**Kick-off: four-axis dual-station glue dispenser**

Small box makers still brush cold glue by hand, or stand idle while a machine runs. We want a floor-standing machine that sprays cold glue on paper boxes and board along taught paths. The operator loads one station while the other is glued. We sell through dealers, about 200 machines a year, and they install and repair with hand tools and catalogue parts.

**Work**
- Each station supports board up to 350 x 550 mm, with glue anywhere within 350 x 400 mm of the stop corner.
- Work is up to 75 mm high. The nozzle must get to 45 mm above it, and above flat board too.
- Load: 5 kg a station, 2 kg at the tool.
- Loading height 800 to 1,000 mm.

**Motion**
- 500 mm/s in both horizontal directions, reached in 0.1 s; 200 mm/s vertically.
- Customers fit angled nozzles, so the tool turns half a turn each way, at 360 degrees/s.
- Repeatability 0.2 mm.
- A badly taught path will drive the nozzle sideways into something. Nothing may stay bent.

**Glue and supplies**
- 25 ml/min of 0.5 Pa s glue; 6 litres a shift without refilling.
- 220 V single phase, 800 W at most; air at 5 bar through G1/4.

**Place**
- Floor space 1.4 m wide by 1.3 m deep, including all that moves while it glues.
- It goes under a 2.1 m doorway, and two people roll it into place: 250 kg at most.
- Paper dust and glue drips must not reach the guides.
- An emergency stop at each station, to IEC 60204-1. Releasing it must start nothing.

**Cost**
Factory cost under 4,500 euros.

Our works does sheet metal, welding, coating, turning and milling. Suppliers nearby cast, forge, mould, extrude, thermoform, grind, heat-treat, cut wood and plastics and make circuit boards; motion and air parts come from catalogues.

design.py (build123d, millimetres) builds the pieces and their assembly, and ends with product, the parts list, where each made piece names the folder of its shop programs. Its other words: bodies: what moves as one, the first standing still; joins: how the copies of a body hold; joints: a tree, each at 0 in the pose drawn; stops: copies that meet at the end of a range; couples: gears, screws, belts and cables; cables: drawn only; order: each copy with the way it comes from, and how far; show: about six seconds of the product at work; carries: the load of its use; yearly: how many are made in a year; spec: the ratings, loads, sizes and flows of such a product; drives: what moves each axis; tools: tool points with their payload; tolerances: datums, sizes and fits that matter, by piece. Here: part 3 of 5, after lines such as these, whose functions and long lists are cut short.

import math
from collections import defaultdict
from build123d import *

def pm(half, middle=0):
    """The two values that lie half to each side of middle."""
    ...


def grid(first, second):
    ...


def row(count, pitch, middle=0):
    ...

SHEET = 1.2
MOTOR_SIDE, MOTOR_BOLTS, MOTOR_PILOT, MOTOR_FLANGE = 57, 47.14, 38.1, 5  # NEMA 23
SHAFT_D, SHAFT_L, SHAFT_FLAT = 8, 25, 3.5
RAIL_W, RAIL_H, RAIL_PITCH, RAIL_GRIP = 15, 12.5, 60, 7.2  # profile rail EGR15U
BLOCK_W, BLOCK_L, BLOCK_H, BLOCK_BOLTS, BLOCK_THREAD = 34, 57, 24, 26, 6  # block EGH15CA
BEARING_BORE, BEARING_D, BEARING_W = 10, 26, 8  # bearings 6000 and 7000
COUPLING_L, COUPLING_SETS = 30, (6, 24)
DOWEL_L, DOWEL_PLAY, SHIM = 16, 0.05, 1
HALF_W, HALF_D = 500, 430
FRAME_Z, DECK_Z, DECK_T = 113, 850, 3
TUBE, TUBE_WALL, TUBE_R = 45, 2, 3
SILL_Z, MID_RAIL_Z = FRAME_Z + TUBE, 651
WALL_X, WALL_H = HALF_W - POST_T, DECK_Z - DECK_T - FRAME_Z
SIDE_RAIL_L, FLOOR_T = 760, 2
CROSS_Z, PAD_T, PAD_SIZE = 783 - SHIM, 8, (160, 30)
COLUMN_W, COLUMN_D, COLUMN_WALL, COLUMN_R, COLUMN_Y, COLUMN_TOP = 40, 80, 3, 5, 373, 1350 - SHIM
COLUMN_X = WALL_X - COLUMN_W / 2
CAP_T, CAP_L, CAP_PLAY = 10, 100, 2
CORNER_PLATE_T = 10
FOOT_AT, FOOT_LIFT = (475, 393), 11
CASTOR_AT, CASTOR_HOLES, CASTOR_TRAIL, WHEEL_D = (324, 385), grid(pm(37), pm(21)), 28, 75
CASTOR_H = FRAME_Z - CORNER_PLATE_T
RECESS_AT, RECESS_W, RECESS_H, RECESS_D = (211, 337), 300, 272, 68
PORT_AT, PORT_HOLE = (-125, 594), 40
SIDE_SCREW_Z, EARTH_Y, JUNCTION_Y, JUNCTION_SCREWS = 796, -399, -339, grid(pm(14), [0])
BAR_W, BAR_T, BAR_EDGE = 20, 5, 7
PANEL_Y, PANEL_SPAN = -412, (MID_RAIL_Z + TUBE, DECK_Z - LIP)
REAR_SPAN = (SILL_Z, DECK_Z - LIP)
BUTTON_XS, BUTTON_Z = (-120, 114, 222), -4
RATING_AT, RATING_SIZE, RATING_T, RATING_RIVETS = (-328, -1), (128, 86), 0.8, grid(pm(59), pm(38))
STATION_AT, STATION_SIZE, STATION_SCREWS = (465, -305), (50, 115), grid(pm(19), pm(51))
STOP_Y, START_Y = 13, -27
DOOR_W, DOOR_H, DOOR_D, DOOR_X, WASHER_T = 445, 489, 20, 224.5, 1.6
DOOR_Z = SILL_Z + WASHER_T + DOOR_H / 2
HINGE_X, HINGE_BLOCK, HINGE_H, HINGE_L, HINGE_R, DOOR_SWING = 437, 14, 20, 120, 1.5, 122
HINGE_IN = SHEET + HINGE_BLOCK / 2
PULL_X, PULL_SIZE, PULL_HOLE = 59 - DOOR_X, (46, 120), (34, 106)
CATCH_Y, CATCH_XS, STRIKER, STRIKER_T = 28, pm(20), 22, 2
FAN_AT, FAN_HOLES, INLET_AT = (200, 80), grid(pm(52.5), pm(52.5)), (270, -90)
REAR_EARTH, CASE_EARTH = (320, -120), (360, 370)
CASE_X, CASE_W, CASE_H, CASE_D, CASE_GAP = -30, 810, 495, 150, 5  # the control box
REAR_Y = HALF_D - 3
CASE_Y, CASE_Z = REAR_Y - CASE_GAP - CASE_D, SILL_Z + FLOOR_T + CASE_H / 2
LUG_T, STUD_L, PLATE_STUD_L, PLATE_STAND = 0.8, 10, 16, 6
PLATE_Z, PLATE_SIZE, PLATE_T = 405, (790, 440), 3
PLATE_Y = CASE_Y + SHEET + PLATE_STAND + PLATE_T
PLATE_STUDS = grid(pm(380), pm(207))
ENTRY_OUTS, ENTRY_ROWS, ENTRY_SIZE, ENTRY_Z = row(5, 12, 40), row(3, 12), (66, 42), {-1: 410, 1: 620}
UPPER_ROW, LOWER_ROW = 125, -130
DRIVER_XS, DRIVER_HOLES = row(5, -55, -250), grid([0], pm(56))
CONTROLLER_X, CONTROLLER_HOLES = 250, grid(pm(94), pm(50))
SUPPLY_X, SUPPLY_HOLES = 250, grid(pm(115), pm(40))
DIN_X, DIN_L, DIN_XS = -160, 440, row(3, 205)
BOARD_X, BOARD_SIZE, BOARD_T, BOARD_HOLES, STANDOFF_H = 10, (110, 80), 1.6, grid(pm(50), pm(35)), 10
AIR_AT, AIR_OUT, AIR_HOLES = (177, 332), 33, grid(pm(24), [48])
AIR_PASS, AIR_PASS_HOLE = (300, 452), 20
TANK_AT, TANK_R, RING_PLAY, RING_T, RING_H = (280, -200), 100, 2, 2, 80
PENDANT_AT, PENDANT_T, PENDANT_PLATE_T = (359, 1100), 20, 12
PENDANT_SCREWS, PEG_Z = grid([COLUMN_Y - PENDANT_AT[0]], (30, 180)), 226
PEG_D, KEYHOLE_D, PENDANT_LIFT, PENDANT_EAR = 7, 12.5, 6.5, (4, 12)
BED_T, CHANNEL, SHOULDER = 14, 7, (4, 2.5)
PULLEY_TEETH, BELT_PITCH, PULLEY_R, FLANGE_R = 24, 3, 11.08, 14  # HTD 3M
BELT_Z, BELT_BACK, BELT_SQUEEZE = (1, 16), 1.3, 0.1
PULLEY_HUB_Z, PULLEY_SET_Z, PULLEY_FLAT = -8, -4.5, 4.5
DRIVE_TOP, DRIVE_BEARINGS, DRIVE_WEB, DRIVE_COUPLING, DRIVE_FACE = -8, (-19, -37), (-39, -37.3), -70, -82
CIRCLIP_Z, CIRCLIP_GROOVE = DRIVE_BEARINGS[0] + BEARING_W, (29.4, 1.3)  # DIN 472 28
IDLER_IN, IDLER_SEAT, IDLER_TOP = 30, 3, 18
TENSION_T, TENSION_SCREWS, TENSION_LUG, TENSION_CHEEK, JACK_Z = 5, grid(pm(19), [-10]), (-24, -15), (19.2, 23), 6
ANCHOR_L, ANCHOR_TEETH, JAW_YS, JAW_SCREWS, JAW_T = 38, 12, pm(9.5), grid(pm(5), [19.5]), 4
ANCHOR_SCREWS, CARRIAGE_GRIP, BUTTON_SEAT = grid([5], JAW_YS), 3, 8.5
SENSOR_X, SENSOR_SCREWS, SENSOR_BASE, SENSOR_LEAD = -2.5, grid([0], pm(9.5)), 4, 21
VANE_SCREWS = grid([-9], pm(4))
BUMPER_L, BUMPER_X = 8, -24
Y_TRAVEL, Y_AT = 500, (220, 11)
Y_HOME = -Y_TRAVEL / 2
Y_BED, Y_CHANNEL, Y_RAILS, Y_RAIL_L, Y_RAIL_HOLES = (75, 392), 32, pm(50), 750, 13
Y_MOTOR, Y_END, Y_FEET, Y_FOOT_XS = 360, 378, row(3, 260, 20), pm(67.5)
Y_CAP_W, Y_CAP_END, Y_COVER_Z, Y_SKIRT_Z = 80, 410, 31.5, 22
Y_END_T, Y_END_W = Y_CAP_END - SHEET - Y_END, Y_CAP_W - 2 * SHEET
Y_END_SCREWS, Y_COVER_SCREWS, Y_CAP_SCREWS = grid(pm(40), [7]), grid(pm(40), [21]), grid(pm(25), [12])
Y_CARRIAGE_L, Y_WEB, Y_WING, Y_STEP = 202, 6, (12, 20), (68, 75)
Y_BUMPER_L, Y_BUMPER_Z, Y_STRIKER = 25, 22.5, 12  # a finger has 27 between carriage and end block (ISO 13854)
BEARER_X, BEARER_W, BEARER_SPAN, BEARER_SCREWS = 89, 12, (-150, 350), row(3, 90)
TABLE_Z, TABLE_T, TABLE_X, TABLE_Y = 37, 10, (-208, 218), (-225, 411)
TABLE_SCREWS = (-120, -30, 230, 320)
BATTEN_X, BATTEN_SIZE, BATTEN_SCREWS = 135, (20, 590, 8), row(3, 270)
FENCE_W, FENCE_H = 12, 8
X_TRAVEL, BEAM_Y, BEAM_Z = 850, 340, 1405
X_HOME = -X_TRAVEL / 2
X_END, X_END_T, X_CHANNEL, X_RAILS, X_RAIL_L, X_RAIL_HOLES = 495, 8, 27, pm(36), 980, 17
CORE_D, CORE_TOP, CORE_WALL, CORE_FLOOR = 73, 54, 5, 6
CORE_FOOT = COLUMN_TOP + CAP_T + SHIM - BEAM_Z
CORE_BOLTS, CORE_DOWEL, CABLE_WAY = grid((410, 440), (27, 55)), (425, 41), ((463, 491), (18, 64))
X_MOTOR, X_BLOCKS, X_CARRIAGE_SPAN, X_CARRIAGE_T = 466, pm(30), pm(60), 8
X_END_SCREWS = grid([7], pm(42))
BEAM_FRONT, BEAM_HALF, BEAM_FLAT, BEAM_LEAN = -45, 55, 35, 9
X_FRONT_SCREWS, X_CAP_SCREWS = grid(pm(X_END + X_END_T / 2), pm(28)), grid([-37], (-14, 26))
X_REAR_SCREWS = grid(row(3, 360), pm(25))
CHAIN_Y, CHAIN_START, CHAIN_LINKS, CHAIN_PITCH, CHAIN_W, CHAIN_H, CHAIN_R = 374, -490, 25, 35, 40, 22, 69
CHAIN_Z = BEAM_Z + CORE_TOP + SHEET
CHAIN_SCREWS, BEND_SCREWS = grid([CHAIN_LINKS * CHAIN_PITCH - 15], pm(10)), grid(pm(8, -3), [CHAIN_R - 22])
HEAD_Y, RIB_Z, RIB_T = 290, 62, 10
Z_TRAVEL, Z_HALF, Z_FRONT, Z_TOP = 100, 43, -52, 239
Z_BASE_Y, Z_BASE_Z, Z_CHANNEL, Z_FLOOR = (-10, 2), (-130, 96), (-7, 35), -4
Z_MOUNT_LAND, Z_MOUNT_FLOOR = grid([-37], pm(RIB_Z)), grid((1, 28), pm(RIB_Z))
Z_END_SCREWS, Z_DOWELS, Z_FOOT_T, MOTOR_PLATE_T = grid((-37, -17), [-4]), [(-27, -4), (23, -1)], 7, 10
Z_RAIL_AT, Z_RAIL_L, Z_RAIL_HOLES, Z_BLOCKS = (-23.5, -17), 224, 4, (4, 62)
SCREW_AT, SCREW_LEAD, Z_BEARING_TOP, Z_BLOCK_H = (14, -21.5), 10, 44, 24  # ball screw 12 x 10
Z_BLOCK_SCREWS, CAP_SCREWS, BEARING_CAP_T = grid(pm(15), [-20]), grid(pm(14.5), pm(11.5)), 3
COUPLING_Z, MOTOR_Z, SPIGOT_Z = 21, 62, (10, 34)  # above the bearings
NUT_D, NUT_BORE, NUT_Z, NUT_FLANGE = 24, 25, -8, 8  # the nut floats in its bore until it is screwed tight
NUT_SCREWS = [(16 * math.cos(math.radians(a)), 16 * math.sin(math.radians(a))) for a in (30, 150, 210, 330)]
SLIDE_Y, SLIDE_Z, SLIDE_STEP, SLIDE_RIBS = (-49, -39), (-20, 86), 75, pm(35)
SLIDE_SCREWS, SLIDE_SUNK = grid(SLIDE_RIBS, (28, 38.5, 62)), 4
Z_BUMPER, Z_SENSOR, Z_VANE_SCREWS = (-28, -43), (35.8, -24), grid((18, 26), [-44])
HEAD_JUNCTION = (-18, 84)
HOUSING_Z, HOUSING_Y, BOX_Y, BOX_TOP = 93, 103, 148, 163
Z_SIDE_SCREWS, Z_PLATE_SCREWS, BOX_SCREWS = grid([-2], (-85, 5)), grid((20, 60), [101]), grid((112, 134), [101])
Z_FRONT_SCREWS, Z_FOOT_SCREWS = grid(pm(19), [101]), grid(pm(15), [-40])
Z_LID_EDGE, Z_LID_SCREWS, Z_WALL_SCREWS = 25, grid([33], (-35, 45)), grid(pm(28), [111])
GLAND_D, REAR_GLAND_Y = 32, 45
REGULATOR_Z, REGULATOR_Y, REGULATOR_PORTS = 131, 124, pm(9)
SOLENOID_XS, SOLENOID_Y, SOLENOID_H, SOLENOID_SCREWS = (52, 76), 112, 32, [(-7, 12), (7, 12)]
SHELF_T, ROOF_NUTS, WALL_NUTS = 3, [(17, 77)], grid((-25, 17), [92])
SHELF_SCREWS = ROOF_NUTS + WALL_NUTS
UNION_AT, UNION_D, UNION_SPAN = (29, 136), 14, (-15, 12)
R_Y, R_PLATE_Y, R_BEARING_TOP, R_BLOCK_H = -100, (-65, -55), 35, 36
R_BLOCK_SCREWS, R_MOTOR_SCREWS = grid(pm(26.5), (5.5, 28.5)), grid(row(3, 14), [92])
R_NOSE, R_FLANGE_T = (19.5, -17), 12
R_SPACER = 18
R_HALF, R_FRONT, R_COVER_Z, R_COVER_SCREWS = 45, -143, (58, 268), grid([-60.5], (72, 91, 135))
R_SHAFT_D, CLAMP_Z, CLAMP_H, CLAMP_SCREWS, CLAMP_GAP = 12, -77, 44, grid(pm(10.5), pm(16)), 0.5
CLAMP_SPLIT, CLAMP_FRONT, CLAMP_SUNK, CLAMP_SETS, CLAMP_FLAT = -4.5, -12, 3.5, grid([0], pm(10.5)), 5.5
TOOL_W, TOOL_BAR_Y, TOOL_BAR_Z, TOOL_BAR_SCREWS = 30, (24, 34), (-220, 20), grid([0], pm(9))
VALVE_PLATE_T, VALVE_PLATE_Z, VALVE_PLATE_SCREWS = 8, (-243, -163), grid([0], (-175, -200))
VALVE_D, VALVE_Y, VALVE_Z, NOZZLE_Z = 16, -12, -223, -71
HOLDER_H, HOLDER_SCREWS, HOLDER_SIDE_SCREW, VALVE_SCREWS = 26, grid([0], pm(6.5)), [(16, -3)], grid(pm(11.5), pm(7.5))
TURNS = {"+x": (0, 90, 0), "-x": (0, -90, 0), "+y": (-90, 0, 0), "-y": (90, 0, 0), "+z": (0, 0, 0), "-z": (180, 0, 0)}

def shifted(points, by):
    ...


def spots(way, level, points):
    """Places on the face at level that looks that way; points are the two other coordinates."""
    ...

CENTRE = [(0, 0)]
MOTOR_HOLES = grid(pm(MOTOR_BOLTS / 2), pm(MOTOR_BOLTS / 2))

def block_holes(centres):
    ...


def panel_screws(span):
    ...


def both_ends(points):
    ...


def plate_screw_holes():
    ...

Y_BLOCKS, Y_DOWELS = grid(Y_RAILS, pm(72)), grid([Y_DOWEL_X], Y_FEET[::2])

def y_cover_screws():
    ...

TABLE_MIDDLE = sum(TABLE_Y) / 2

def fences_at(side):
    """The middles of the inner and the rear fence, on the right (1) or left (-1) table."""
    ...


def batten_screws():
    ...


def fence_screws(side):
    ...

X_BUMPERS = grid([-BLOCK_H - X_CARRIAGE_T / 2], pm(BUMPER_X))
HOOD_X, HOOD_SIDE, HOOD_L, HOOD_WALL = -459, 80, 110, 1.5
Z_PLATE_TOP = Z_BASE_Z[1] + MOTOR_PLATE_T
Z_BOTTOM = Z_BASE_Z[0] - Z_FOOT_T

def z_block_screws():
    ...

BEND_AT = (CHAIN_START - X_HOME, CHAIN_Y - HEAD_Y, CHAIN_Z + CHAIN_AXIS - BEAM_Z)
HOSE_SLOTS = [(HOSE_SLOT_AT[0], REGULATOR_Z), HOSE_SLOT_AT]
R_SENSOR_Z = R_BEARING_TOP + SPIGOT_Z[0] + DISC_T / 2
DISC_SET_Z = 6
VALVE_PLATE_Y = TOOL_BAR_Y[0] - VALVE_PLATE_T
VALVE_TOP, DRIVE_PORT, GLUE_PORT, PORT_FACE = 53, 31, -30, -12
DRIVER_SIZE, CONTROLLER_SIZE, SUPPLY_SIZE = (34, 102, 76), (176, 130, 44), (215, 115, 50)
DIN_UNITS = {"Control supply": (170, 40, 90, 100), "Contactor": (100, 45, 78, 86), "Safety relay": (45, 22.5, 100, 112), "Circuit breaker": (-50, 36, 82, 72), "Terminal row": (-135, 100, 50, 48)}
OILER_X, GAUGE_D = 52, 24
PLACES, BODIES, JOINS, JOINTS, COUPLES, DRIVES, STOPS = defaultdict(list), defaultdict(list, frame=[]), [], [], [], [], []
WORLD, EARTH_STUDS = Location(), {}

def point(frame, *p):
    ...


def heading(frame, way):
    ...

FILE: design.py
def new(piece, body, *places):
    """Adds copies of a piece to a body and gives their names."""
    names = [f"{piece}-{len(PLACES[piece]) + k + 1}" for k in range(len(places))]
    PLACES[piece] += places
    BODIES[body] += names
    return names


def last(piece):
    return f"{piece}-{len(PLACES[piece])}"


def put(names, way="+z", travel=100, frame=WORLD):
    return {"put": names, "from": heading(frame, way), "travel": travel}


def fit(piece, body, place, way="+z", travel=100, frame=WORLD, **joins):
    """One copy comes from a way; weld=[...], press=[...] and so on name what it is joined to."""
    names = new(piece, body, frame * place)
    JOINS.extend([names[0], other, kind] for kind, others in joins.items() for other in others)
    return put(names, way, travel, frame)


def unit(pieces, body, place, way="+z", travel=100, frame=WORLD, **joins):
    """The parts of one bought unit, in one step."""
    step = fit(pieces[0], body, place, way, travel, frame, **joins)
    step["put"] += [new(piece, body, frame * place)[0] for piece in pieces[1:]]
    return step


def screws(piece, body, frame, way, level, points, travel=45):
    return put(new(piece, body, *(frame * spot for spot in spots(way, level, points))), way, travel, frame)


def pressed(piece, body, frame, way, level, points, sheet):
    step = screws(piece, body, frame, way, level, points, 15)
    JOINS.extend([name, last(sheet), "press"] for name in step["put"])
    return step


def dowels(piece, body, frame, level, points, seats):
    """Pins that stand up from level, each pressed into its seat."""
    step = screws(piece, body, frame, "+z", level, points)
    JOINS.extend([name, other, "press"] for name, other in zip(step["put"], seats))
    return step


def earth_stud(name, body, place, sheet):
    """A stud that is welded on before coating and masked, with the lug of its wire and a nut."""
    EARTH_STUDS[name] = place * Pos(0, 0, STUD_L)
    return [fit("Earth stud", body, WORLD, "+z", 20, place, weld=[sheet]), *(fit(piece, body, Pos(0, 0, k * LUG_T), "+z", 20, place) for k, piece in ((1, "Earth lug"), (2, "Earth nut")))]


def group(name, steps, way="+z", travel=150, frame=WORLD, path=None):
    return [{"group": name, "steps": steps}, {"put": ["@" + name], "path": path} if path else put(["@" + name], way, travel, frame)]


def joint(name, kind, on, moves, at, axis, **more):
    JOINTS.append({"name": name, "type": kind, "on": on, "moves": moves, "at": at, "axis": axis, **more})


def drive(name, motor_piece, rotor_piece, rated, peak, speed, brake=False):
    DRIVES.append({"joint": name, "by": [last(motor_piece), last(rotor_piece)], "rated": rated, "peak": peak, "speed": speed, "brake": brake})


SIDES = ((-1, "-x"), (1, "+x"))
FRONT_POSTS, REAR_POSTS = ["Front post left-1", "Front post right-1"], ["Rear post-1", "Rear post-2"]
RECESS = Location((WALL_X - RECESS_D, *RECESS_AT), (0, 0, -90))
AIR = Plane.YZ.offset(WALL_X - RECESS_D + SHEET).location * Pos(*AIR_AT)
ELECTRICS = Plane((CASE_X, PLATE_Y, PLATE_Z), x_dir=(-1, 0, 0), z_dir=(0, 1, 0)).location


def weldment():
    """MIG welds in a jig; the sheets are stitch welded. Pads and column caps are drilled after welding."""
    rail_y, rail_x, low = HALF_D - TUBE / 2, WALL_X - TUBE / 2, FRAME_Z + TUBE / 2
    steps = [fit("Sill rail", "frame", Pos(0, -rail_y, low)),
             fit("Front post left", "frame", Pos(-HALF_W, -HALF_D, FRAME_Z), "-x", weld=["Sill rail-1"]),
             fit("Front post right", "frame", Pos(HALF_W, -HALF_D, FRAME_Z), "+x", weld=["Sill rail-1"])]
    steps += [fit("Side rail", "frame", Pos(s * rail_x, 0, low), "+y", weld=[post]) for s, post in zip(pm(1), FRONT_POSTS)]
    steps += [fit("Rear post", "frame", Location((-HALF_W, HALF_D, FRAME_Z), (0, 0, 180)), "+y", weld=["Side rail-1"]),
              fit("Rear post", "frame", Location((HALF_W, HALF_D, FRAME_Z + WALL_H), (180, 0, 0)), "+y", weld=["Side rail-2"]),
              fit("Rear rail", "frame", Pos(0, rail_y, low), "+y", weld=REAR_POSTS)]
    for (sx, sy), turn in zip(grid(pm(1), pm(1)), ((0, 0, 180), (0, 180, 0), (180, 0, 0), (0, 0, 0))):
        place = Location((sx * CASTOR_AT[0], sy * CASTOR_AT[1], FRAME_Z - CORNER_PLATE_T / 2), turn)
        steps += [fit("Corner plate", "frame", place, "-z", weld=["Rear rail-1" if sy > 0 else "Sill rail-1", "Side rail-2" if sx > 0 else "Side rail-1"]),
                  fit("Weld nut M16", "frame", Location((sx * FOOT_AT[0], sy * FOOT_AT[1], CASTOR_H), TURNS["-z"]), "-z", weld=[last("Corner plate")])]
    steps += [fit("Floor", "frame", Pos(0, 0, SILL_Z), "+z", 750, weld=["Sill rail-1", "Rear rail-1", "Side rail-1", "Side rail-2"]),
              fit("Mid rail", "frame", Pos(0, -rail_y, MID_RAIL_Z + TUBE / 2), "-y", weld=FRONT_POSTS)]
    steps += [fit("Side rail", "frame", Pos(s * rail_x, 0, CROSS_Z - TUBE / 2), "+z", 150, weld=posts) for s, *posts in zip(pm(1), FRONT_POSTS, REAR_POSTS)]
    for y in Y_FEET:
        steps.append(fit("Cross member", "frame", Pos(0, Y_AT[1] + y, CROSS_Z + TUBE / 2), weld=["Side rail-3", "Side rail-4"]))
        steps += [fit("Axis pad", "frame", Pos(x, Y_AT[1] + y, CROSS_Z + TUBE), weld=[last("Cross member")]) for x in pm(Y_AT[0])]
    for y, (bottom, top), posts, way in ((PANEL_Y + SHEET, PANEL_SPAN, FRONT_POSTS, "-y"), (REAR_Y - BAR_T, REAR_SPAN, REAR_POSTS, "+y")):
        steps += [fit("Panel bar", "frame", place, way, weld=posts) for place in (Pos(0, y, bottom), Location((0, y, top), (0, 180, 0)))]
    columns = ("Column left", "Column right")
    for s, column, post, side_rail in zip(pm(1), columns, REAR_POSTS, ("Side rail-3", "Side rail-4")):
        steps.append(fit(column, "frame", Pos(s * COLUMN_X, COLUMN_Y, CROSS_Z), weld=[post, side_rail]))
    steps += [fit("Side panel left", "frame", Pos(-WALL_X - SHEET, 0, FRAME_Z), "-x", weld=["Side rail-1", "Side rail-3"]),
              fit("Side panel right", "frame", Pos(WALL_X, 0, FRAME_Z), "+x", weld=["Side rail-2", "Side rail-4"])]
    steps += group("recess", [fit("Recess box", "frame", RECESS, weld=["Side panel right-1"]), pressed("Clinch nut M4", "frame", AIR, "-z", -SHEET, AIR_HOLES, "Recess box")], path=[[-200, 0, 0], [0, -850, 0]])
    box = [fit("Control box", "frame", Pos(CASE_X, CASE_Y, CASE_Z), weld=["Floor-1"]), screws("Plate stud", "frame", ELECTRICS, "+z", CASE_Y + SHEET - PLATE_Y, PLATE_STUDS)]
    JOINS.extend([name, "Control box-1", "weld"] for name in box[1]["put"])
    steps += [*group("control box", box, path=[[0, 0, 25], [0, 200, 0]]), fit("Tank ring", "frame", Pos(*TANK_AT, SILL_Z + FLOOR_T), weld=["Floor-1"])]
    steps.append(fit("Deck", "frame", Pos(0, 0, DECK_Z), "+z", 560, weld=[*FRONT_POSTS, *REAR_POSTS, "Side panel left-1", "Side panel right-1"]))
    for s, column in zip(pm(1), columns):
        steps.append(fit("Column cap", "frame", Location((s * X_END, BEAM_Y, COLUMN_TOP + CAP_T / 2), (0, 90 - 90 * s, 0)), weld=[column + "-1"]))
    studs = [earth_stud(hand + " wall", "frame", spots(inward, s * WALL_X, [(-374, 290)])[0], f"Front post {hand}-1") for s, hand, inward in zip(pm(1), ("left", "right"), ("+x", "-x"))]
    studs.append(earth_stud("control box", "frame", Pos(*CASE_EARTH, SILL_Z + FLOOR_T + SHEET), "Control box-1"))
    return steps + [step for pair in zip(*studs) for step in pair]


def undercarriage():
    steps = []
    for (sx, sy), swivel in zip(grid(pm(1), pm(1)), (205, 270, 235, 290)):
        top = Pos(sx * CASTOR_AT[0], sy * CASTOR_AT[1], CASTOR_H)
        fork = top * Rot(0, 0, swivel)
        wheel = fork * Location((CASTOR_TRAIL, 0, WHEEL_D / 2 - CASTOR_H), TURNS["+y"])
        steps += [put(new("Castor plate", "frame", top) + new("Castor fork", "frame", fork) + new("Castor wheel", "frame", wheel), "-z")]
        for s in pm(1):
            bolts = new("Hexagon bolt M8x12", "frame", *(top * spot for spot in spots("-z", -3, [p for p in CASTOR_HOLES if s * p[0] > 0])))
            steps.append({"put": bolts, "path": [[0, 0, -13], [s * 30, 0, 0]]})
        foot = Pos(sx * FOOT_AT[0], sy * FOOT_AT[1], FOOT_LIFT)
        steps += group(f"foot {len(PLACES['Castor plate'])}", [unit(["Levelling foot", "Foot pad"], "frame", foot), fit("Nut M16", "frame", foot * Pos(0, 0, 44))], "-z")
    return steps


BOARD = ELECTRICS * Pos(BOARD_X, UPPER_ROW, STANDOFF_H - PLATE_T)


def electrics():
    """The electrical plate is wired on the bench and hung on the studs of the control box from behind; its units face the rear panel."""
    din = Pos(DIN_X, LOWER_ROW)
    steps = [fit("Electrical plate", "frame", Location((CASE_X, PLATE_Y, PLATE_Z), (0, 0, 180))),
             pressed("Standoff M3x10", "frame", ELECTRICS, "+z", -PLATE_T, shifted(BOARD_HOLES, (BOARD_X, UPPER_ROW)), "Electrical plate"),
             fit("Interface board", "frame", BOARD, "+y"), screws("Button screw M3x6", "frame", BOARD, "+z", BOARD_T, BOARD_HOLES),
             put(new("Stepper driver", "frame", *(ELECTRICS * Pos(x, UPPER_ROW) for x in DRIVER_XS)), "+y"),
             fit("Motion controller", "frame", Pos(CONTROLLER_X, UPPER_ROW), frame=ELECTRICS), fit("Motor supply", "frame", Pos(SUPPLY_X, LOWER_ROW), frame=ELECTRICS),
             screws("Button screw M3x6", "frame", ELECTRICS, "+z", 3, plate_screw_holes(), 90),
             fit("DIN rail", "frame", din, frame=ELECTRICS), screws("Button screw M3x6", "frame", ELECTRICS * din, "+z", 1, grid(DIN_XS, [0]))]
    steps += [fit(name, "frame", din * Pos(x, 0), "-x", 480, ELECTRICS, clamp=["DIN rail-1"]) for name, (x, *_) in DIN_UNITS.items()]
    entries = [fit("Cable entry", "frame", Location((CASE_X + s * CASE_W / 2, PLATE_Y + ENTRY_OUTS[2], ENTRY_Z[s]), (0, 0, -90 * s)), way, 30, snap=["Control box-1"]) for s, way in SIDES]
    return [*entries, *group("electrical plate", steps, "+y", 200),
            screws("Nut M6", "frame", ELECTRICS, "+z", 0, PLATE_STUDS, 200), fit("Box seal", "frame", Pos(CASE_X, CASE_Y + CASE_D, CASE_Z), "+y", clamp=["Control box-1"])]

def services():
    """Air unit, tank and what else sits in the right wall."""
    wall = WALL_X + SHEET
    air = new("Air unit", "frame", AIR) + new("Air unit knob", "frame", AIR) + new("Oiler knob", "frame", AIR * spots("+y", 36, [(OILER_X, AIR_OUT)])[0])
    air += new("Gauge bezel", "frame", AIR * Pos(0, 0, AIR_OUT + 21))
    air += new("Air bowl", "frame", *(AIR * spot for spot in spots("-y", -24, grid((0, OILER_X), [AIR_OUT]))))
    air += new("Air coupler", "frame", *(AIR * spots(way, level, [(0, AIR_OUT)])[0] for way, level in (("-x", -36), ("+x", OILER_X + 22))))
    tank = new("Glue tank", "frame", Pos(*TANK_AT, SILL_Z + FLOOR_T))
    JOINS.append([*tank, "Floor-1", "rests"])
    return [put(air, "+x"), screws("Button screw M4x8", "frame", AIR, "+z", 2, AIR_HOLES, 80),
            fit("Cable port", "frame", spots("+x", wall, [PORT_AT])[0], "+x", snap=["Side panel right-1"]),
            fit("Hose grommet", "frame", spots("+x", WALL_X - RECESS_D + SHEET, [AIR_PASS])[0], "+x", snap=["Recess box-1"]),
            {"put": new("Junction block", "frame", Plane((WALL_X, JUNCTION_Y, SIDE_SCREW_Z), x_dir=(0, 1, 0), z_dir=(-1, 0, 0)).location), "path": [[-100, 0, 0], [0, 0, -40], [0, -150, 0]]},
            screws("Button screw M4x8", "frame", WORLD, "+x", wall, shifted(JUNCTION_SCREWS, (JUNCTION_Y, SIDE_SCREW_Z))),
            screws("Earth screw", "frame", WORLD, "+x", HALF_W, [(EARTH_Y, SIDE_SCREW_Z)]), screws("Earth lug", "frame", WORLD, "-x", WALL_X, [(EARTH_Y, SIDE_SCREW_Z)], 20),
            screws("Earth nut", "frame", WORLD, "-x", WALL_X - LUG_T, [(EARTH_Y, SIDE_SCREW_Z)], 20), screws("Cord stop", "frame", WORLD, "-x", wall - 3, [PORT_AT], 20),
            {"put": tank, "path": [[0, 0, RING_H + 10], [0, -400, 0]]}]


def belt_drive(name, hub):
    """Housing, pulley shaft, coupling and motor are built on the bench; four screws hold motor and housing to the bed."""
    pulley, face = name + " pulley", hub * Pos(0, 0, DRIVE_FACE)
    shaft = [fit("Pulley shaft", pulley, hub)]
    for piece, z, way in zip(("Pulley bearing", "Drive bearing"), DRIVE_BEARINGS, ("+z", "-z")):
        shaft.append(put(new(piece + " inner", pulley, hub * Pos(0, 0, z)) + new(piece + " outer", "frame", hub * Pos(0, 0, z)), way, frame=hub))
        JOINS.append([last(piece + " inner"), last("Pulley shaft"), "press"])
    lower, upper = ([(0, DRIVE_COUPLING + z)] for z in COUPLING_SETS)
    steps = [fit("Drive housing", "frame", hub), *group(name + " shaft", shaft, frame=hub), fit("Circlip", "frame", Pos(0, 0, CIRCLIP_Z + 0.05), frame=hub, snap=[last("Drive housing")]),
             fit("Coupling", pulley, Pos(0, 0, DRIVE_COUPLING), "-z", frame=hub), screws("Set screw M4x8", pulley, hub, "+y", SHAFT_FLAT + 8, upper),
             put(new("Belt motor", "frame", face) + new("Belt motor rotor", pulley, face), "-z", frame=hub), screws("Set screw M4x8", pulley, hub, "+y", SHAFT_FLAT + 8, lower),
             fit("Pulley", pulley, WORLD, frame=hub), screws("Set screw M4x5", pulley, hub, "+y", PULLEY_FLAT + 5, [(0, PULLEY_SET_Z)])]
    return [*group(name + " drive", steps, "-z", 130, hub), screws("Cap screw M4x80", "frame", face, "-z", -MOTOR_FLANGE, MOTOR_HOLES, 180)]


def carriage_screws(body, carriage, blocks):
    return [screws(piece, body, carriage, "+z", BLOCK_H + CARRIAGE_GRIP, points) for piece, points in (("Button screw M4x8", block_holes(blocks)), ("Button screw M4x12", ANCHOR_SCREWS))]


def belt_axis(name, body, bed, kind, motor_y, end, home, rails, rail_holes, blocks):
    """Drive, idler, belt, sensor and rails on a bed; kind is X or Y."""
    pulley, idler = name + " pulley", name + " idler"
    hub, tail, anchor, sensor = bed * Pos(0, motor_y), bed * Pos(0, IDLER_IN - end), bed * Pos(0, home), bed * Pos(SENSOR_X, home, -CHANNEL)
    steps = belt_drive(name, hub)
    wheel = [fit("Idler", idler, tail)]
    for z in row(3, 5, IDLER_SEAT + 5):
        wheel.append(put(new("Idler bearing inner", "frame", tail * Pos(0, 0, z)) + new("Idler bearing outer", idler, tail * Pos(0, 0, z)), frame=bed))
        JOINS.append([last("Idler bearing outer"), last("Idler"), "press"])
    tensioner = [fit("Tensioner", "frame", tail), *group(idler, wheel, "+y", frame=bed), fit("Idler shim", "frame", Pos(0, 0, IDLER_TOP), "+y", 30, tail),
                 fit("Idler axle", "frame", WORLD, "-z", frame=tail, press=[last("Tensioner")])]
    steps += [*group(name + " tensioner", tensioner, frame=bed), screws("Cap screw M4x12", "frame", tail, "+z", TENSION_T - CHANNEL, TENSION_SCREWS),
              fit("Home sensor", "frame", WORLD, frame=sensor), screws("Cap screw M3x10", "frame", sensor, "+z", SENSOR_BASE, SENSOR_SCREWS),
              {"put": new(kind + " belt", "frame", bed), "in_place": "wound"}, fit("Belt anchor", body, WORLD, frame=anchor)]
    for y in JAW_YS:
        jaw = anchor * Pos(PULLEY_R, y)
        steps += [fit("Belt jaw", body, WORLD, "+x", frame=jaw), screws("Button screw M3x12", body, jaw, "+x", BELT_BACK - BELT_SQUEEZE + JAW_T, JAW_SCREWS)]
    for x in rails:
        steps += [fit(kind + " rail", "frame", Pos(x, 0), frame=bed), screws("Cap screw M4x16", "frame", bed, "+z", RAIL_GRIP, grid([x], row(rail_holes, RAIL_PITCH)))]
        steps += [fit("Rail block", body, Pos(x, y), "+y" if y > 0 else "-y", 280, bed) for y in sorted(blocks, key=abs)]
    up = heading(bed, "+z")
    joint(pulley, "hinge", "frame", pulley, point(hub, 0, 0, 0), up)
    joint(idler, "hinge", "frame", idler, point(tail, 0, 0, 8.5), up)
    ratio = 360 / (PULLEY_TEETH * BELT_PITCH) * (1 if kind == "Y" else -1)
    COUPLES.append({"follows": pulley, "drive": name, "ratio": ratio, "between": [last("Pulley"), last("Belt anchor")], "belt": last(kind + " belt")})
    COUPLES.append({"follows": idler, "drive": pulley, "between": [last("Idler"), last("Pulley")], "belt": last(kind + " belt")})
    drive(name, "Belt motor", "Belt motor rotor", 110, 170, 500)  # 1.26 N m at 417 rpm, 1.95 N m from rest
    return steps


Y_BEDS = {"Y1": Pos(-Y_AT[0], Y_AT[1], DECK_Z), "Y2": Pos(*Y_AT, DECK_Z)}


def y_axis(name, side):
    bed, body = Y_BEDS[name], name + " table"
    carriage = bed * Pos(0, Y_HOME)
    table = carriage * Pos(0, 0, TABLE_Z)
    joint(name, "slide", "frame", body, point(carriage, 0, 0, BLOCK_H), [0, 1, 0], range=[0, Y_TRAVEL])
    module = [fit("Y bed", "frame", bed), *belt_axis(name, body, bed, "Y", Y_MOTOR, Y_END, Y_HOME, Y_RAILS, Y_RAIL_HOLES, {Y_HOME + y for _, y in Y_BLOCKS})]
    ends = [bed * Rot(0, 0, turn) * Pos(0, Y_END) for turn in (180, 0)]
    for k, (end, x) in enumerate(zip(ends, pm(BUMPER_X))):
        module += group(f"{name} end {k + 1}", [fit("Y end block", "frame", end), screws("Y bumper", "frame", end, "-y", 0, [(x, Y_BUMPER_Z)])])
        module.append(screws("Cap screw M4x16", "frame", end, "+z", 8, Y_END_SCREWS))
    module.append(screws("Cap screw M4x40", "frame", ends[0], "+y", Y_END_T - 4.5, [(0, JACK_Z)]))
    pads = [f"Axis pad-{k + (side > 0)}" for k in (1, 5)]
    steps = [screws("Bed shim", "frame", bed, "+z", -BED_T - SHIM, grid([0], Y_FEET)), *group(name + " module", module, travel=260),
             screws("Cap screw M6x14", "frame", bed, "+z", -CHANNEL, grid(Y_FOOT_XS, Y_FEET)), dowels("Dowel 6x16", "frame", bed, -CHANNEL - DOWEL_L, Y_DOWELS, pads),
             {"put": new("Bed seal", "frame", bed), "in_place": "poured"}]
    JOINS.append([last("Bed seal"), "Deck-1", "glue"])
    vane = carriage * Pos(SENSOR_X, 0)
    steps += group(name + " carriage", [fit("Y carriage", body, carriage), fit("Home vane", body, vane, "-z"), screws("Button screw M3x6", body, vane, "-z", BLOCK_H - SHEET, VANE_SCREWS)])
    steps += carriage_screws(body, carriage, Y_BLOCKS)
    steps += [fit("Y cover", "frame", bed), screws("Button screw M3x6", "frame", bed, "+z", Y_COVER_Z + SHEET, y_cover_screws())]
    for end in ends:
        steps += [fit("Y end cap", "frame", Pos(0, Y_END_T + SHEET), "+y", frame=end), screws("Button screw M3x6", "frame", end, "+y", Y_END_T + SHEET, Y_CAP_SCREWS)]
    steps += [put(new("Table bearer", body, *(carriage * Pos(x, 0, Y_WING[1]) for x in pm(BEARER_X)))),
              screws("Cap screw M4x16", body, carriage, "+z", Y_WING[1] + 8, grid(pm(BEARER_X), BEARER_SCREWS))]
    inner, rear = fences_at(side)
    steps += group(body, [fit("Table right" if side > 0 else "Table left", body, table),
                          put(new("Table batten", body, *(table * Pos(x, TABLE_MIDDLE, -BATTEN_SIZE[2]) for x in pm(BATTEN_X))), "-z"),
                          screws("Cap screw M4x16", body, table, "-z", -BATTEN_SIZE[2], batten_screws()),
                          fit("Side fence", body, table * Pos(*inner, TABLE_T)), fit("Rear fence", body, table * Location((*rear, TABLE_T), (0, 0, 90))),
                          screws("Cap screw M4x16", body, table, "+z", TABLE_T + FENCE_H, fence_screws(side))])
    return [*steps, screws("Countersunk screw M6x20", body, table, "+z", TABLE_T, grid(pm(BEARER_X), TABLE_SCREWS))]


BEAM = Pos(0, BEAM_Y, BEAM_Z)
X_BED = Plane((0, BEAM_Y, BEAM_Z), x_dir=(0, 0, 1), z_dir=(0, -1, 0)).location


def x_axis():
    body, carriage = "head", X_BED * Pos(0, -X_HOME)
    vane, floor = carriage * Pos(SENSOR_X, 0), CORE_FOOT + CORE_FLOOR
    joint("X", "slide", "frame", body, point(carriage, 0, 0, BLOCK_H), [1, 0, 0], range=[0, X_TRAVEL])
    shims = new("Beam shim", "frame", *(BEAM * Location((s * X_END, 0, CORE_FOOT - SHIM / 2), (0, 90 - 90 * s, 0)) for s in pm(1)))
    steps = [put(shims), fit("X core", "frame", X_BED), screws("Washer M8", "frame", BEAM, "+z", floor, both_ends(CORE_BOLTS), 130),
             screws("Cap screw M8x20", "frame", BEAM, "+z", floor + WASHER_T, both_ends(CORE_BOLTS), 130),
             dowels("Dowel 6x16", "frame", BEAM * Rot(0, 180, 0), -floor, both_ends([CORE_DOWEL]), ["Column cap-2", "Column cap-1"])]
    steps += belt_axis("X", body, X_BED, "X", X_MOTOR, X_END, -X_HOME, X_RAILS, X_RAIL_HOLES, [y - X_HOME for y in X_BLOCKS])
    steps += group("X carriage", [fit("X carriage", body, carriage), fit("Home vane", body, WORLD, "-z", frame=vane), screws("Button screw M3x6", body, vane, "-z", BLOCK_H - SHEET, VANE_SCREWS)], "-y")
    steps += carriage_screws(body, carriage, grid(X_RAILS, X_BLOCKS))
    for (s, way), hand, inward in zip(SIDES, ("left", "right"), ("+x", "-x")):
        steps += group("X end " + hand, [fit("X end plate " + hand, "frame", BEAM * Pos(s * X_END, 0)), screws("Bumper", "frame", BEAM, inward, s * X_END, X_BUMPERS)], way)
        steps.append(screws("Countersunk screw M4x16", "frame", BEAM, way, s * (X_END + X_END_T), X_END_SCREWS))
    steps.append(screws("Cap screw M4x16", "frame", BEAM, "+x", X_END + X_END_T - 4.5, [(-JACK_Z, 0)]))
    hood = BEAM * Pos(HOOD_X, CORE_D + SHEET)
    steps += group("X top cover", [fit("X top cover", "frame", BEAM), fit("X motor hood", "frame", hood, "+y", weld=["X top cover-1"]),
                                   fit("Hood lid", "frame", hood * Pos(0, HOOD_L), "+y", weld=["X motor hood-1"])], "+y")
    steps += [screws("Button screw M4x8", "frame", BEAM, "+y", CORE_D + SHEET, X_REAR_SCREWS),
              fit("X front cover", "frame", BEAM, "-y"), screws("Button screw M3x6", "frame", BEAM, "-y", BEAM_FRONT, X_FRONT_SCREWS)]
    for (s, way), hand in zip(SIDES, ("left", "right")):
        steps += [fit("X end cap " + hand, "frame", BEAM * Pos(s * (X_END + X_END_T), 0), way), screws("Button screw M3x6", "frame", BEAM, way, s * (X_END + X_END_T + SHEET), X_CAP_SCREWS)]
    chain = Pos(CHAIN_START, CHAIN_Y, CHAIN_Z)
    return [*steps, fit("Chain run", "frame", chain), screws("Button screw M4x8", "frame", chain, "+z", 2.5, CHAIN_SCREWS)]


HEAD = Pos(X_HOME, HEAD_Y, BEAM_Z)
Z_SPINDLE, R_SPINDLE = HEAD * Pos(*SCREW_AT, Z_BEARING_TOP), HEAD * Pos(0, R_Y, R_BEARING_TOP)


def bearing_pair(piece, top, housing, spindle, spacer=0):
    """Two angular-contact bearings back to back, and their cap."""
    steps = [put(new(piece + " inner", spindle, top * Pos(0, 0, z)) + new(piece + " outer", housing, top * Pos(0, 0, z))) for z in (-2 * BEARING_W - spacer, -BEARING_W)]
    if spacer:
        steps[1:1] = [fit(name, body, top * Pos(0, 0, -BEARING_W - spacer)) for name, body in (("Outer spacer", housing), ("Inner spacer", spindle))]
    return [*steps, fit("Bearing cap", housing, top), screws("Cap screw M3x8", housing, top, "+z", BEARING_CAP_T, CAP_SCREWS)]


def coupling_screw(top, spindle, k):
    return screws("Set screw M4x8", spindle, top, "+y", SHAFT_FLAT + 8, [(0, COUPLING_Z + COUPLING_SETS[k])])


def z_axis():
    """The screws of the ball nut are drawn tight last, with the slide at the top, before the foot goes on."""
    body, slide, screw = "head", "Z slide", "Z screw"
    rail_seat, nut_seat = HEAD * Location((Z_RAIL_AT[0], Z_BASE_Y[0], 0), TURNS["-y"]), HEAD * Pos(*SCREW_AT, NUT_Z)
    joint("Z", "slide", body, slide, point(nut_seat, 0, 0, 0), [0, 0, -1], range=[0, Z_TRAVEL])
    joint(screw, "hinge", body, screw, point(Z_SPINDLE, 0, 0, -BEARING_W), [0, 0, 1])
    steps = group("Z base", [fit("Z bearing block", body, Z_SPINDLE), *bearing_pair("Spindle bearing", Z_SPINDLE, body, screw), fit("Z base", body, HEAD, "+y"),
                             screws("Countersunk screw M4x16", body, HEAD, "+y", Z_BASE_Y[1], shifted(Z_BLOCK_SCREWS, (SCREW_AT[0], Z_BEARING_TOP)))], "-y")
    steps += [screws("Cap screw M4x16", body, HEAD, "-y", Z_FLOOR, Z_MOUNT_LAND), screws("Countersunk screw M4x16", body, HEAD, "-y", Z_FLOOR, Z_MOUNT_FLOOR),
              fit("Z rail", body, Pos(0, Z_RAIL_AT[1]), frame=rail_seat), screws("Cap screw M4x16", body, rail_seat, "+z", RAIL_GRIP, grid([0], row(Z_RAIL_HOLES, RAIL_PITCH, Z_RAIL_AT[1])))]
    steps += [fit("Rail block", slide, rail_seat * Pos(0, z), "+z", 150) for z in Z_BLOCKS]
    steps += group(slide, [fit("Z slide", slide, HEAD), put(new("Ball screw", screw, Z_SPINDLE) + new("Ball nut", slide, nut_seat), "-z", 120),
                           screws("Cap screw M4x16", slide, nut_seat, "-z", -NUT_FLANGE, NUT_SCREWS, 130),
                           fit("Z vane", slide, HEAD * Pos(0, 0, SLIDE_STEP)), screws("Button screw M3x6", slide, HEAD, "+z", SLIDE_STEP + SHEET, Z_VANE_SCREWS)], path=[[0, 0, -62], [0, -100, 0]])
    steps += [screws("Cap screw M4x16", slide, HEAD, "-y", SLIDE_Y[0] + SLIDE_SUNK, z_block_screws()), fit("Bearing locknut", screw, Z_SPINDLE),
              fit("Coupling", screw, Z_SPINDLE * Pos(0, 0, COUPLING_Z)), coupling_screw(Z_SPINDLE, screw, 0)]
    steps += group("Z foot", [fit("Z foot", body, HEAD * Pos(0, 0, Z_BOTTOM)), screws("Bumper", body, HEAD, "+z", Z_BASE_Z[0], [Z_BUMPER])], "-z")
    steps.append(screws("Countersunk screw M4x16", body, HEAD, "-z", Z_BOTTOM, Z_END_SCREWS))
    steps.append(dowels("Dowel 3x16", body, HEAD, Z_BASE_Z[1] - DOWEL_L / 2, Z_DOWELS, ["Z base-1"] * 2))
    sensor, face = HEAD * Location((*Z_SENSOR, Z_BASE_Z[1]), (0, 180, 0)), Z_SPINDLE * Pos(0, 0, MOTOR_Z)
    steps += group("Z motor plate", [fit("Z motor plate", body, HEAD * Pos(0, 0, Z_BASE_Z[1])), screws("Bumper", body, HEAD, "-z", Z_BASE_Z[1], [Z_BUMPER]),
                                     fit("Home sensor", body, WORLD, frame=sensor), screws("Cap screw M3x10", body, sensor, "+z", SENSOR_BASE, SENSOR_SCREWS),
                                     fit("Junction block", body, HEAD * Pos(*HEAD_JUNCTION, Z_PLATE_TOP)), screws("Cap screw M4x16", body, HEAD, "-z", Z_BASE_Z[1], shifted(JUNCTION_SCREWS, HEAD_JUNCTION))])
    steps += [screws("Cap screw M4x16", body, HEAD, "+z", Z_PLATE_TOP - 4, Z_END_SCREWS),
              put(new("Z motor", body, face * Rot(180, 0, 0)) + new("Z motor rotor", screw, face * Rot(0, 180, 0))),
              screws("Cap screw M4x12", body, face, "+z", MOTOR_FLANGE, MOTOR_HOLES, 120), coupling_screw(Z_SPINDLE, screw, 1)]
    COUPLES.append({"follows": screw, "drive": "Z", "ratio": 360 / SCREW_LEAD, "between": ["Ball screw-1", "Ball nut-1"], "unit": True})
    drive("Z", "Z motor", "Z motor rotor", 250, 500, 200, brake=True)  # 0.44 N m at 1200 rpm, 0.88 N m from rest
    return steps


SHELF = HEAD * Pos(0, 0, Z_TOP)
SOLENOIDS = [SHELF * Pos(x, SOLENOID_Y, SHELF_T) for x in SOLENOID_XS]


def gland(body, y, z):
    return [fit("Conduit gland", body, HEAD * Pos(0, y, z)), screws("Gland nut M32", body, HEAD, "-z", z - SHEET, [(0, y)])]


def z_covers():
    body, x = "head", Z_HALF + SHEET
    bend = HEAD * Pos(*BEND_AT)
    wall = [fit("Z back wall", body, HEAD), pressed("Clinch nut M4", body, HEAD, "-z", Z_TOP - 2 * SHEET, WALL_NUTS, "Z back wall"),
            *(fit("Slot grommet", body, HEAD * Pos(a, HOUSING_Y, z), "+y", snap=["Z back wall-1"]) for a, z in HOSE_SLOTS)]
    steps = [*group("Z back wall", wall), screws("Button screw M3x6", body, HEAD, "+z", Z_PLATE_TOP + SHEET, Z_WALL_SCREWS)]
    steps += group("Z cover left", [fit("Z cover left", body, HEAD), pressed("Clinch nut M4", body, HEAD, "-z", Z_TOP - SHEET, ROOF_NUTS, "Z cover left"),
                                    fit("Chain grommet", body, HEAD * Location((-x, BEND_AT[1], BEND_AT[2] + CHAIN_R), (0, 0, 90)), "-x", snap=["Z cover left-1"]),
                                    fit("Chain bend", body, bend, "-x"), screws("Button screw M4x8", body, HEAD, "+x", -Z_HALF, shifted(BEND_SCREWS, BEND_AT[1:]), 100),
                                    *gland(body, REAR_GLAND_Y, Z_TOP)], "-x")
    steps += group("Z cover right", [fit("Z cover right", body, HEAD), pressed("Clinch nut M4", body, HEAD, "-z", Z_TOP - 2 * SHEET, Z_LID_SCREWS, "Z cover right")], "+x")
    steps.append(screws("Button screw M4x8", body, HEAD, "+z", Z_TOP, Z_LID_SCREWS))
    steps += [screws("Button screw M3x6", body, HEAD, way, s * x, Z_SIDE_SCREWS + Z_PLATE_SCREWS) for s, way in SIDES]
    steps += [fit("Z front cover", body, HEAD, "-y"), screws("Button screw M3x6", body, HEAD, "-y", Z_FRONT, Z_FRONT_SCREWS), screws("Button screw M3x6", body, HEAD, "-z", Z_BOTTOM - SHEET, Z_FOOT_SCREWS)]
    steps += group("regulator", [fit("Regulator box", body, HEAD), fit("Air regulator", body, HEAD * Pos(0, BOX_Y - SHEET, REGULATOR_Z), "-y"), screws("Regulator knob", body, HEAD, "+y", BOX_Y, [(0, REGULATOR_Z)])], "+y")
    steps += [screws("Button screw M3x6", body, HEAD, way, s * x, BOX_SCREWS) for s, way in SIDES]
    steps += [fit("Solenoid shelf", body, SHELF), screws("Button screw M4x8", body, SHELF, "+z", SHELF_T, SHELF_SCREWS),
              screws("Glue union", body, SHELF, "+z", SHELF_T, [UNION_AT]), screws("Union nut", body, SHELF, "-z", 0, [UNION_AT])]
    for valve, outlet in zip(SOLENOIDS, ("Straight fitting", "Outlet fitting")):
        steps += [unit(["Solenoid valve", "Solenoid coil"], body, valve), screws("Cap screw M3x35", body, valve, "+z", SOLENOID_H, SOLENOID_SCREWS),
                  screws(outlet, body, valve, "+z", SOLENOID_H, CENTRE), screws("Inlet fitting", body, valve, "-z", 0, CENTRE)]
    return [*steps, screws("Silencer", body, SOLENOIDS[1], "+z", SOLENOID_H + 14, [(0, 26)])]


CLAMP = HEAD * Pos(0, R_Y, CLAMP_Z)
VALVE = CLAMP * Pos(0, VALVE_Y, VALVE_Z)
AIR_ELBOW = VALVE * Location((0, 0, VALVE_TOP), (0, 0, -95))
GLUE_ELBOW = VALVE * Location((0, PORT_FACE, GLUE_PORT), TURNS["-y"]) * Rot(0, 0, 75)
R_SENSOR = HEAD * Plane((0, R_PLATE_Y[0], R_SENSOR_Z), x_dir=(0, 0, -1), z_dir=(0, -1, 0)).location


def r_axis():
    slide, tool = "Z slide", "tool"
    turned_round = R_SPINDLE * Rot(0, 0, 180)
    face = turned_round * Pos(0, 0, MOTOR_Z)
    joint("R", "hinge", slide, tool, point(R_SPINDLE, 0, 0, -BEARING_W), [0, 0, 1], range=[-180, 180])
    steps = group("R backplate", [fit("R backplate", slide, HEAD), fit("R motor plate", slide, R_SPINDLE * Pos(0, 0, MOTOR_Z - MOTOR_PLATE_T), "-y"),
                                  screws("Countersunk screw M4x20", slide, HEAD, "+y", R_PLATE_Y[1], R_MOTOR_SCREWS),
                                  fit("Home sensor", slide, WORLD, frame=R_SENSOR), screws("Cap screw M3x10", slide, R_SENSOR, "+z", SENSOR_BASE, SENSOR_SCREWS)], "-y")
    steps.append(screws("Countersunk screw M4x20", slide, HEAD, "-y", R_PLATE_Y[0], SLIDE_SCREWS))
    steps += group("R spindle", [fit("R bearing block", slide, R_SPINDLE), *bearing_pair("R bearing", R_SPINDLE, slide, tool, R_SPACER), fit("R shaft", tool, turned_round, "-z"), fit("R locknut", tool, R_SPINDLE),
                                 fit("Index disc", tool, R_SPINDLE * Pos(0, 0, SPIGOT_Z[0])), screws("Set screw M4x8", tool, turned_round, "+y", SHAFT_FLAT + 8, [(0, SPIGOT_Z[0] + DISC_SET_Z)]),
                                 fit("Coupling", tool, turned_round * Pos(0, 0, COUPLING_Z)), coupling_screw(turned_round, tool, 0)], "-y")
    steps += [screws("Cap screw M4x20", slide, HEAD, "-y", R_PLATE_Y[0] - R_FLANGE_T, R_BLOCK_SCREWS, 70),
              put(new("R motor", slide, face * Rot(180, 0, 0)) + new("R motor rotor", tool, face * Rot(0, 180, 0))),
              screws("Cap screw M4x12", slide, face, "+z", MOTOR_FLANGE, MOTOR_HOLES, 160), coupling_screw(turned_round, tool, 1)]
    drive("R", "R motor", "R motor rotor", 0.7, 1.1, 360)
    steps += group("R cover", [fit("R cover", slide, HEAD), *gland(slide, R_Y, R_COVER_Z[1])], "-y")
    steps += [screws("Button screw M3x6", slide, HEAD, way, s * R_HALF, R_COVER_SCREWS) for s, way in SIDES]
    valve = [unit(["Valve body", "Valve needle", "Air cap"], tool, VALVE, "-y")]
    valve[0]["put"] += new("Valve spring", tool, VALVE * Pos(0, 0, 36))
    steps += group("tool bar", [fit("Valve plate", tool, CLAMP * Pos(0, VALVE_PLATE_Y)), fit("Valve holder", tool, VALVE, "-y"),
                                screws("Countersunk screw M4x16", tool, CLAMP, "+y", TOOL_BAR_Y[0], shifted(HOLDER_SCREWS, (0, VALVE_Z))),
                                *valve, fit("Valve cap", tool, VALVE, "-y"), screws("Cap screw M3x20", tool, VALVE, "-y", -13, VALVE_SCREWS),
                                screws("Straight fitting", tool, VALVE, "-y", PORT_FACE, [(0, DRIVE_PORT)]), fit("Air elbow", tool, AIR_ELBOW), fit("Glue elbow", tool, GLUE_ELBOW, "-y"),
                                fit("Tool bar", tool, CLAMP, "+y"), screws("Cap screw M5x18", tool, CLAMP, "+y", TOOL_BAR_Y[1], VALVE_PLATE_SCREWS),
                                fit("Tool clamp", tool, CLAMP, "-y"), screws("Cap screw M5x18", tool, CLAMP, "+y", TOOL_BAR_Y[1], TOOL_BAR_SCREWS)], "-z", 60)
    return [*steps, fit("Tool clamp cap", tool, CLAMP, "-y"), screws("Cap screw M4x16", tool, CLAMP, "+x", CLAMP_FLAT + 16, CLAMP_SETS),
            screws("Cap screw M3x12", tool, CLAMP, "-y", CLAMP_FRONT + CLAMP_SUNK, CLAMP_SCREWS), screws("Button screw M3x6", tool, VALVE, "+x", TOOL_W / 2, HOLDER_SIDE_SCREW)]


PANEL = Pos(0, PANEL_Y, sum(PANEL_SPAN) / 2)
REAR = Pos(0, REAR_Y, sum(REAR_SPAN) / 2)
STATIONS = [Pos(x, STATION_AT[1], DECK_Z) for x in pm(STATION_AT[0])]
PENDANT = Plane.YZ.offset(WALL_X + PENDANT_PLATE_T).location * Pos(*PENDANT_AT)


def panels():
    buttons, rocker = grid(BUTTON_XS, [BUTTON_Z]), PANEL * spots("-y", 0, [(0, BUTTON_Z)])[0]
    steps = group("control panel", [fit("Control panel", "frame", PANEL), *earth_stud("control panel", "frame", PANEL * spots("+y", SHEET, [(-60, BUTTON_Z)])[0], "Control panel-1"),
                                    fit("Rating plate", "frame", PANEL * Pos(RATING_AT[0], 0, RATING_AT[1]), "-y"),
                                    screws("Rivet", "frame", PANEL, "-y", -RATING_T, shifted(RATING_RIVETS, RATING_AT)),
                                    screws("Legend plate", "frame", PANEL, "-y", 0, buttons), screws("Push button", "frame", PANEL, "-y", -1, buttons), screws("Button nut", "frame", PANEL, "+y", SHEET, buttons),
                                    unit(["Mains switch", "Switch rocker"], "frame", rocker, "-y", snap=["Control panel-1"]), fit("Switch boot", "frame", rocker, "+y", press=["Mains switch-1"])], "-y")
    steps.append(screws("Button screw M4x8", "frame", PANEL, "-y", 0, panel_screws(PANEL_SPAN)))
    for k, station in enumerate(STATIONS):
        steps += group(f"station {k + 1}", [fit("Button plate", "frame", station), unit(["Stop switch", "Stop mushroom"], "frame", station * Pos(0, STOP_Y, SHEET)),
                                            fit("Start button", "frame", station * Pos(0, START_Y, SHEET)), screws("Button nut", "frame", station, "-z", 0, grid([0], (STOP_Y, START_Y)))])
        steps.append(screws("Button screw M3x6", "frame", station, "+z", SHEET, STATION_SCREWS))
    steps += group("rear panel", [fit("Rear panel", "frame", REAR), screws("Earth screw", "frame", REAR, "+y", SHEET, [REAR_EARTH]),
                                  screws("Earth lug", "frame", REAR, "-y", 0, [REAR_EARTH]), screws("Earth nut", "frame", REAR, "-y", -LUG_T, [REAR_EARTH]),
                                  fit("Fan", "frame", REAR * spots("-y", 0, [FAN_AT])[0], "-y"), screws("Button screw M4x8", "frame", REAR, "+y", SHEET, shifted(FAN_HOLES, FAN_AT)),
                                  screws("Mains gland", "frame", REAR, "+y", SHEET, [INLET_AT]), screws("Gland nut M16", "frame", REAR, "-y", 0, [INLET_AT])], "+y")
    steps += [screws("Button screw M4x8", "frame", REAR, "+y", SHEET, panel_screws(REAR_SPAN)), fit("Pendant plate", "frame", Pos(WALL_X, *PENDANT_AT), "+x"),
              screws("Countersunk screw M3x16", "frame", PENDANT, "+z", 0, PENDANT_SCREWS), screws("Pendant peg", "frame", PENDANT, "+z", 0, [(0, PEG_Z)])]
    pendant = new("Pendant", "frame", PENDANT) + new("Pendant keypad", "frame", PENDANT * Pos(0, 0, PENDANT_T)) + new("Pendant plug", "frame", PENDANT * Pos(0, 0, 8))
    JOINS.append(["Pendant-1", "Pendant peg-1", "rests"])
    return [*steps, {"put": pendant, "path": [[0, 0, PENDANT_LIFT], [60, 0, 0]]}]


def doors():
    """Each pin is pushed out of its block into the rail, and locked by a set screw."""
    catch = Pos(0, CATCH_Y - HALF_D, SILL_Z)
    steps = [fit("Door catch", "frame", catch), screws("Catch rivet", "frame", catch, "+z", 4, grid(CATCH_XS, [0]))]
    for s, hand, post in zip(pm(1), ("left", "right"), FRONT_POSTS):
        body = hand + " door"
        door, pivot = Location((s * DOOR_X, -HALF_D, DOOR_Z), (0, 90 - 90 * s, 0)), Pos(s * HINGE_X, HINGE_IN - HALF_D, DOOR_Z)
        blocks = pm(DOOR_H / 2 - SHEET - HINGE_H / 2)
        leaf = [fit("Door", body, door)]
        leaf += [fit("Hinge block", body, pivot * Location((0, 0, z), (0, 90 - 90 * s, 0)), "+y", weld=[last("Door")]) for z in blocks]
        corner = SHEET + STRIKER / 2
        leaf += [fit("Door striker", body, door * Pos(corner - DOOR_W / 2, DOOR_D, s * (corner - DOOR_H / 2)), "+y", weld=[last("Door")]),
                 *earth_stud(body, body, door * spots("+y", SHEET, [(170, 0)])[0], last("Door"))]
        leaf.append(fit("Door pull", body, door * spots("-y", 0, [(PULL_X, 0)])[0] * Rot(0, 0, 90), "-y", snap=[last("Door")]))
        steps += [fit("Door washer", "frame", pivot * Pos(0, 0, SILL_Z - DOOR_Z), "-y"), *group(body, leaf, "-y"), fit("Door washer", body, pivot * Pos(0, 0, DOOR_H / 2), "-y")]
        for end, z in zip(pm(1), blocks):
            through_panel = lambda level: [[0, 70, 0], [-s * 30, 0, 0], [0, 0, sum(PANEL_SPAN) / 2 - DOOR_Z - level], [0, -150, 0]]
            pin = end * (DOOR_H / 2 - 8)
            steps += [{"put": new("Hinge pin", body, pivot * Pos(0, 0, pin - 20)), "path": [[0, 0, -end * 40], *through_panel(pin - end * 40)]},
                      {"put": new("Set screw M4x5", body, pivot * spots("+y", 3 + 5, [(0, z)])[0]), "path": through_panel(z)}]
        joint(body, "hinge", "frame", body, point(pivot, 0, 0, 0), [0, 0, s], range=[0, DOOR_SWING])
        STOPS.extend([{"joint": body, "at": 0, "between": [last("Door striker"), "Door catch-1"]}, {"joint": body, "at": DOOR_SWING, "between": [last("Door"), post]}])
    return steps


# Each shim is taken in the thickness, 0.5 to 1.5, that levels its seat. Beds and beam are squared with a dial gauge, then reamed with their seats and dowelled.
# Set screws, jack screws and all screws on motors and moving bodies get medium thread locker.
ORDER = [*weldment(), *undercarriage(), *electrics(), *services(), *y_axis("Y1", -1), *y_axis("Y2", 1), *x_axis(), *z_axis(), *z_covers(), *r_axis(), *doors(), *panels()]

# ---------------------------------------------------------------- cables and hoses
CABLES = []

SHEATH, SIGNAL, CLEAR_HOSE, CORD, EARTH = "black rubber", "grey plastic", "#d5d5d2 plastic", "#e87a40 plastic", "#9acd32 plastic"
MOTOR_LEAD, ENCODER_LEAD = 6.5, 5  # 4 x 0.75 mm2, and 3 screened pairs of 0.14 mm2
LEADS = ((MOTOR_LEAD, SHEATH, -4), (ENCODER_LEAD, SIGNAL, 4))  # with their places across a socket


def cable(d, finish, *runs):
    CABLES.append({"d": d, "finish": finish, "through": [p for run in runs for p in run]})


def waypoint(body, at, direction):
    return [body, [round(v, 2) for v in at], [round(v, 3) for v in direction.normalized()]]


def laid(body, frame, d, *corners):
    """Straight runs between corners, joined by bends of 3.6 diameters."""
    points = [(frame * Pos(*p)).position for p in corners]
    runs = [(b - a).normalized() for a, b in zip(points, points[1:])]
    way = [(points[0], runs[0])]
    for p, a, b in zip(points[1:], runs, runs[1:]):
        reach = 3.6 * d * math.tan(math.radians(a.get_angle(b)) / 2)
        way += [(p - a * reach, a), (p + b * reach, b)] if reach > 2 else [(p - a * 8, a), (p + b * 8, b)]
    return [waypoint(body, p, direction) for p, direction in [*way, (points[-1], runs[-1])]]


def hung(frame, first, final, *points):
    """A free loop through (body, x, y, z), leaving along first and arriving along final."""
    at = [(frame * Pos(*p[1:])).position for p in points]
    ways = [Vector(*first), *((b - a).normalized() + (c - b).normalized() for a, b, c in zip(at, at[1:], at[2:])), Vector(*final)]
    return [waypoint(p[0], v, way) for p, v, way in zip(points, at, ways)]


def wire(d, finish, *corners, body="frame", frame=WORLD):
    cable(d, finish, laid(body, frame, d, *corners))


def terminal(name, up, across=0, out=30):
    """A point on the upper (1) or lower (-1) terminals of a unit on the electrical plate; a driver goes by its axis."""
    if name in DIN_UNITS:
        x, y, height = DIN_X + DIN_UNITS[name][0], LOWER_ROW, DIN_UNITS[name][2]
    else:
        drivers = {axis: (x, UPPER_ROW, DRIVER_SIZE[1]) for axis, x in zip(AXES, DRIVER_XS)}
        x, y, height = {"controller": (CONTROLLER_X, UPPER_ROW, CONTROLLER_SIZE[1]), "48 V": (SUPPLY_X, LOWER_ROW, SUPPLY_SIZE[1]), **drivers}[name]
    return point(ELECTRICS, x - across, y + up * height / 2, out)


def plug(name, out=30):
    """The two last corners of a lead that ends in a socket of the interface board."""
    return [point(BOARD, *SOCKETS[name], z) for z in (out, BOARD_T)]


def level(p, z):
    return (p[0], p[1], z)


def link(d, finish, a, z, *b):
    wire(d, finish, a, level(a, z), level(b[0], z), *b)


def entry(side, column, tier, *start):
    """From a terminal or plug through a way of the left (-1) or right (1) cable entry; the last corner lies outside the box."""
    y, z = PLATE_Y + ENTRY_OUTS[column], ENTRY_Z[side] + ENTRY_ROWS[tier]
    return [*start, (start[-1][0], y, z), (CASE_X + side * (CASE_W / 2 + 46 - 9 * tier), y, z)]


def along_wall(d, finish, way, z, *end):
    """From a cable entry up to z, and forward along the side wall under the upper rail."""
    x, y, _ = way[-1]
    wire(d, finish, *way, (x, y, z), (x, end[0][1], z), *end)


AXES = ("Y1", "Y2", "X", "Z", "R")
SOCKETS = {"Y1": (-34, 31), "Y2": (-20, 31), "X": (-6, 31), "head": (24, 31), "24 V": (-35, -31), "controller": (-1, -31), "loads": (35, -31), "Z driver": (6, -6)}
LOOP_X, FAN_LOOP_X, CORD_LOOP_Y, EARTH_LOOP_Y, LOOP_Z = 110, -250, 385, 400, 340  # the service loops behind the rear panel


def service_loop(start, x, end):
    """Sideways to x and back to a terminal: the slack that lets the rear panel be stood on the floor with its leads on."""
    _, y, z = start
    return start, (x, y, z), (x, y, LOOP_Z), (end[0], y, LOOP_Z), level(end, LOOP_Z), end
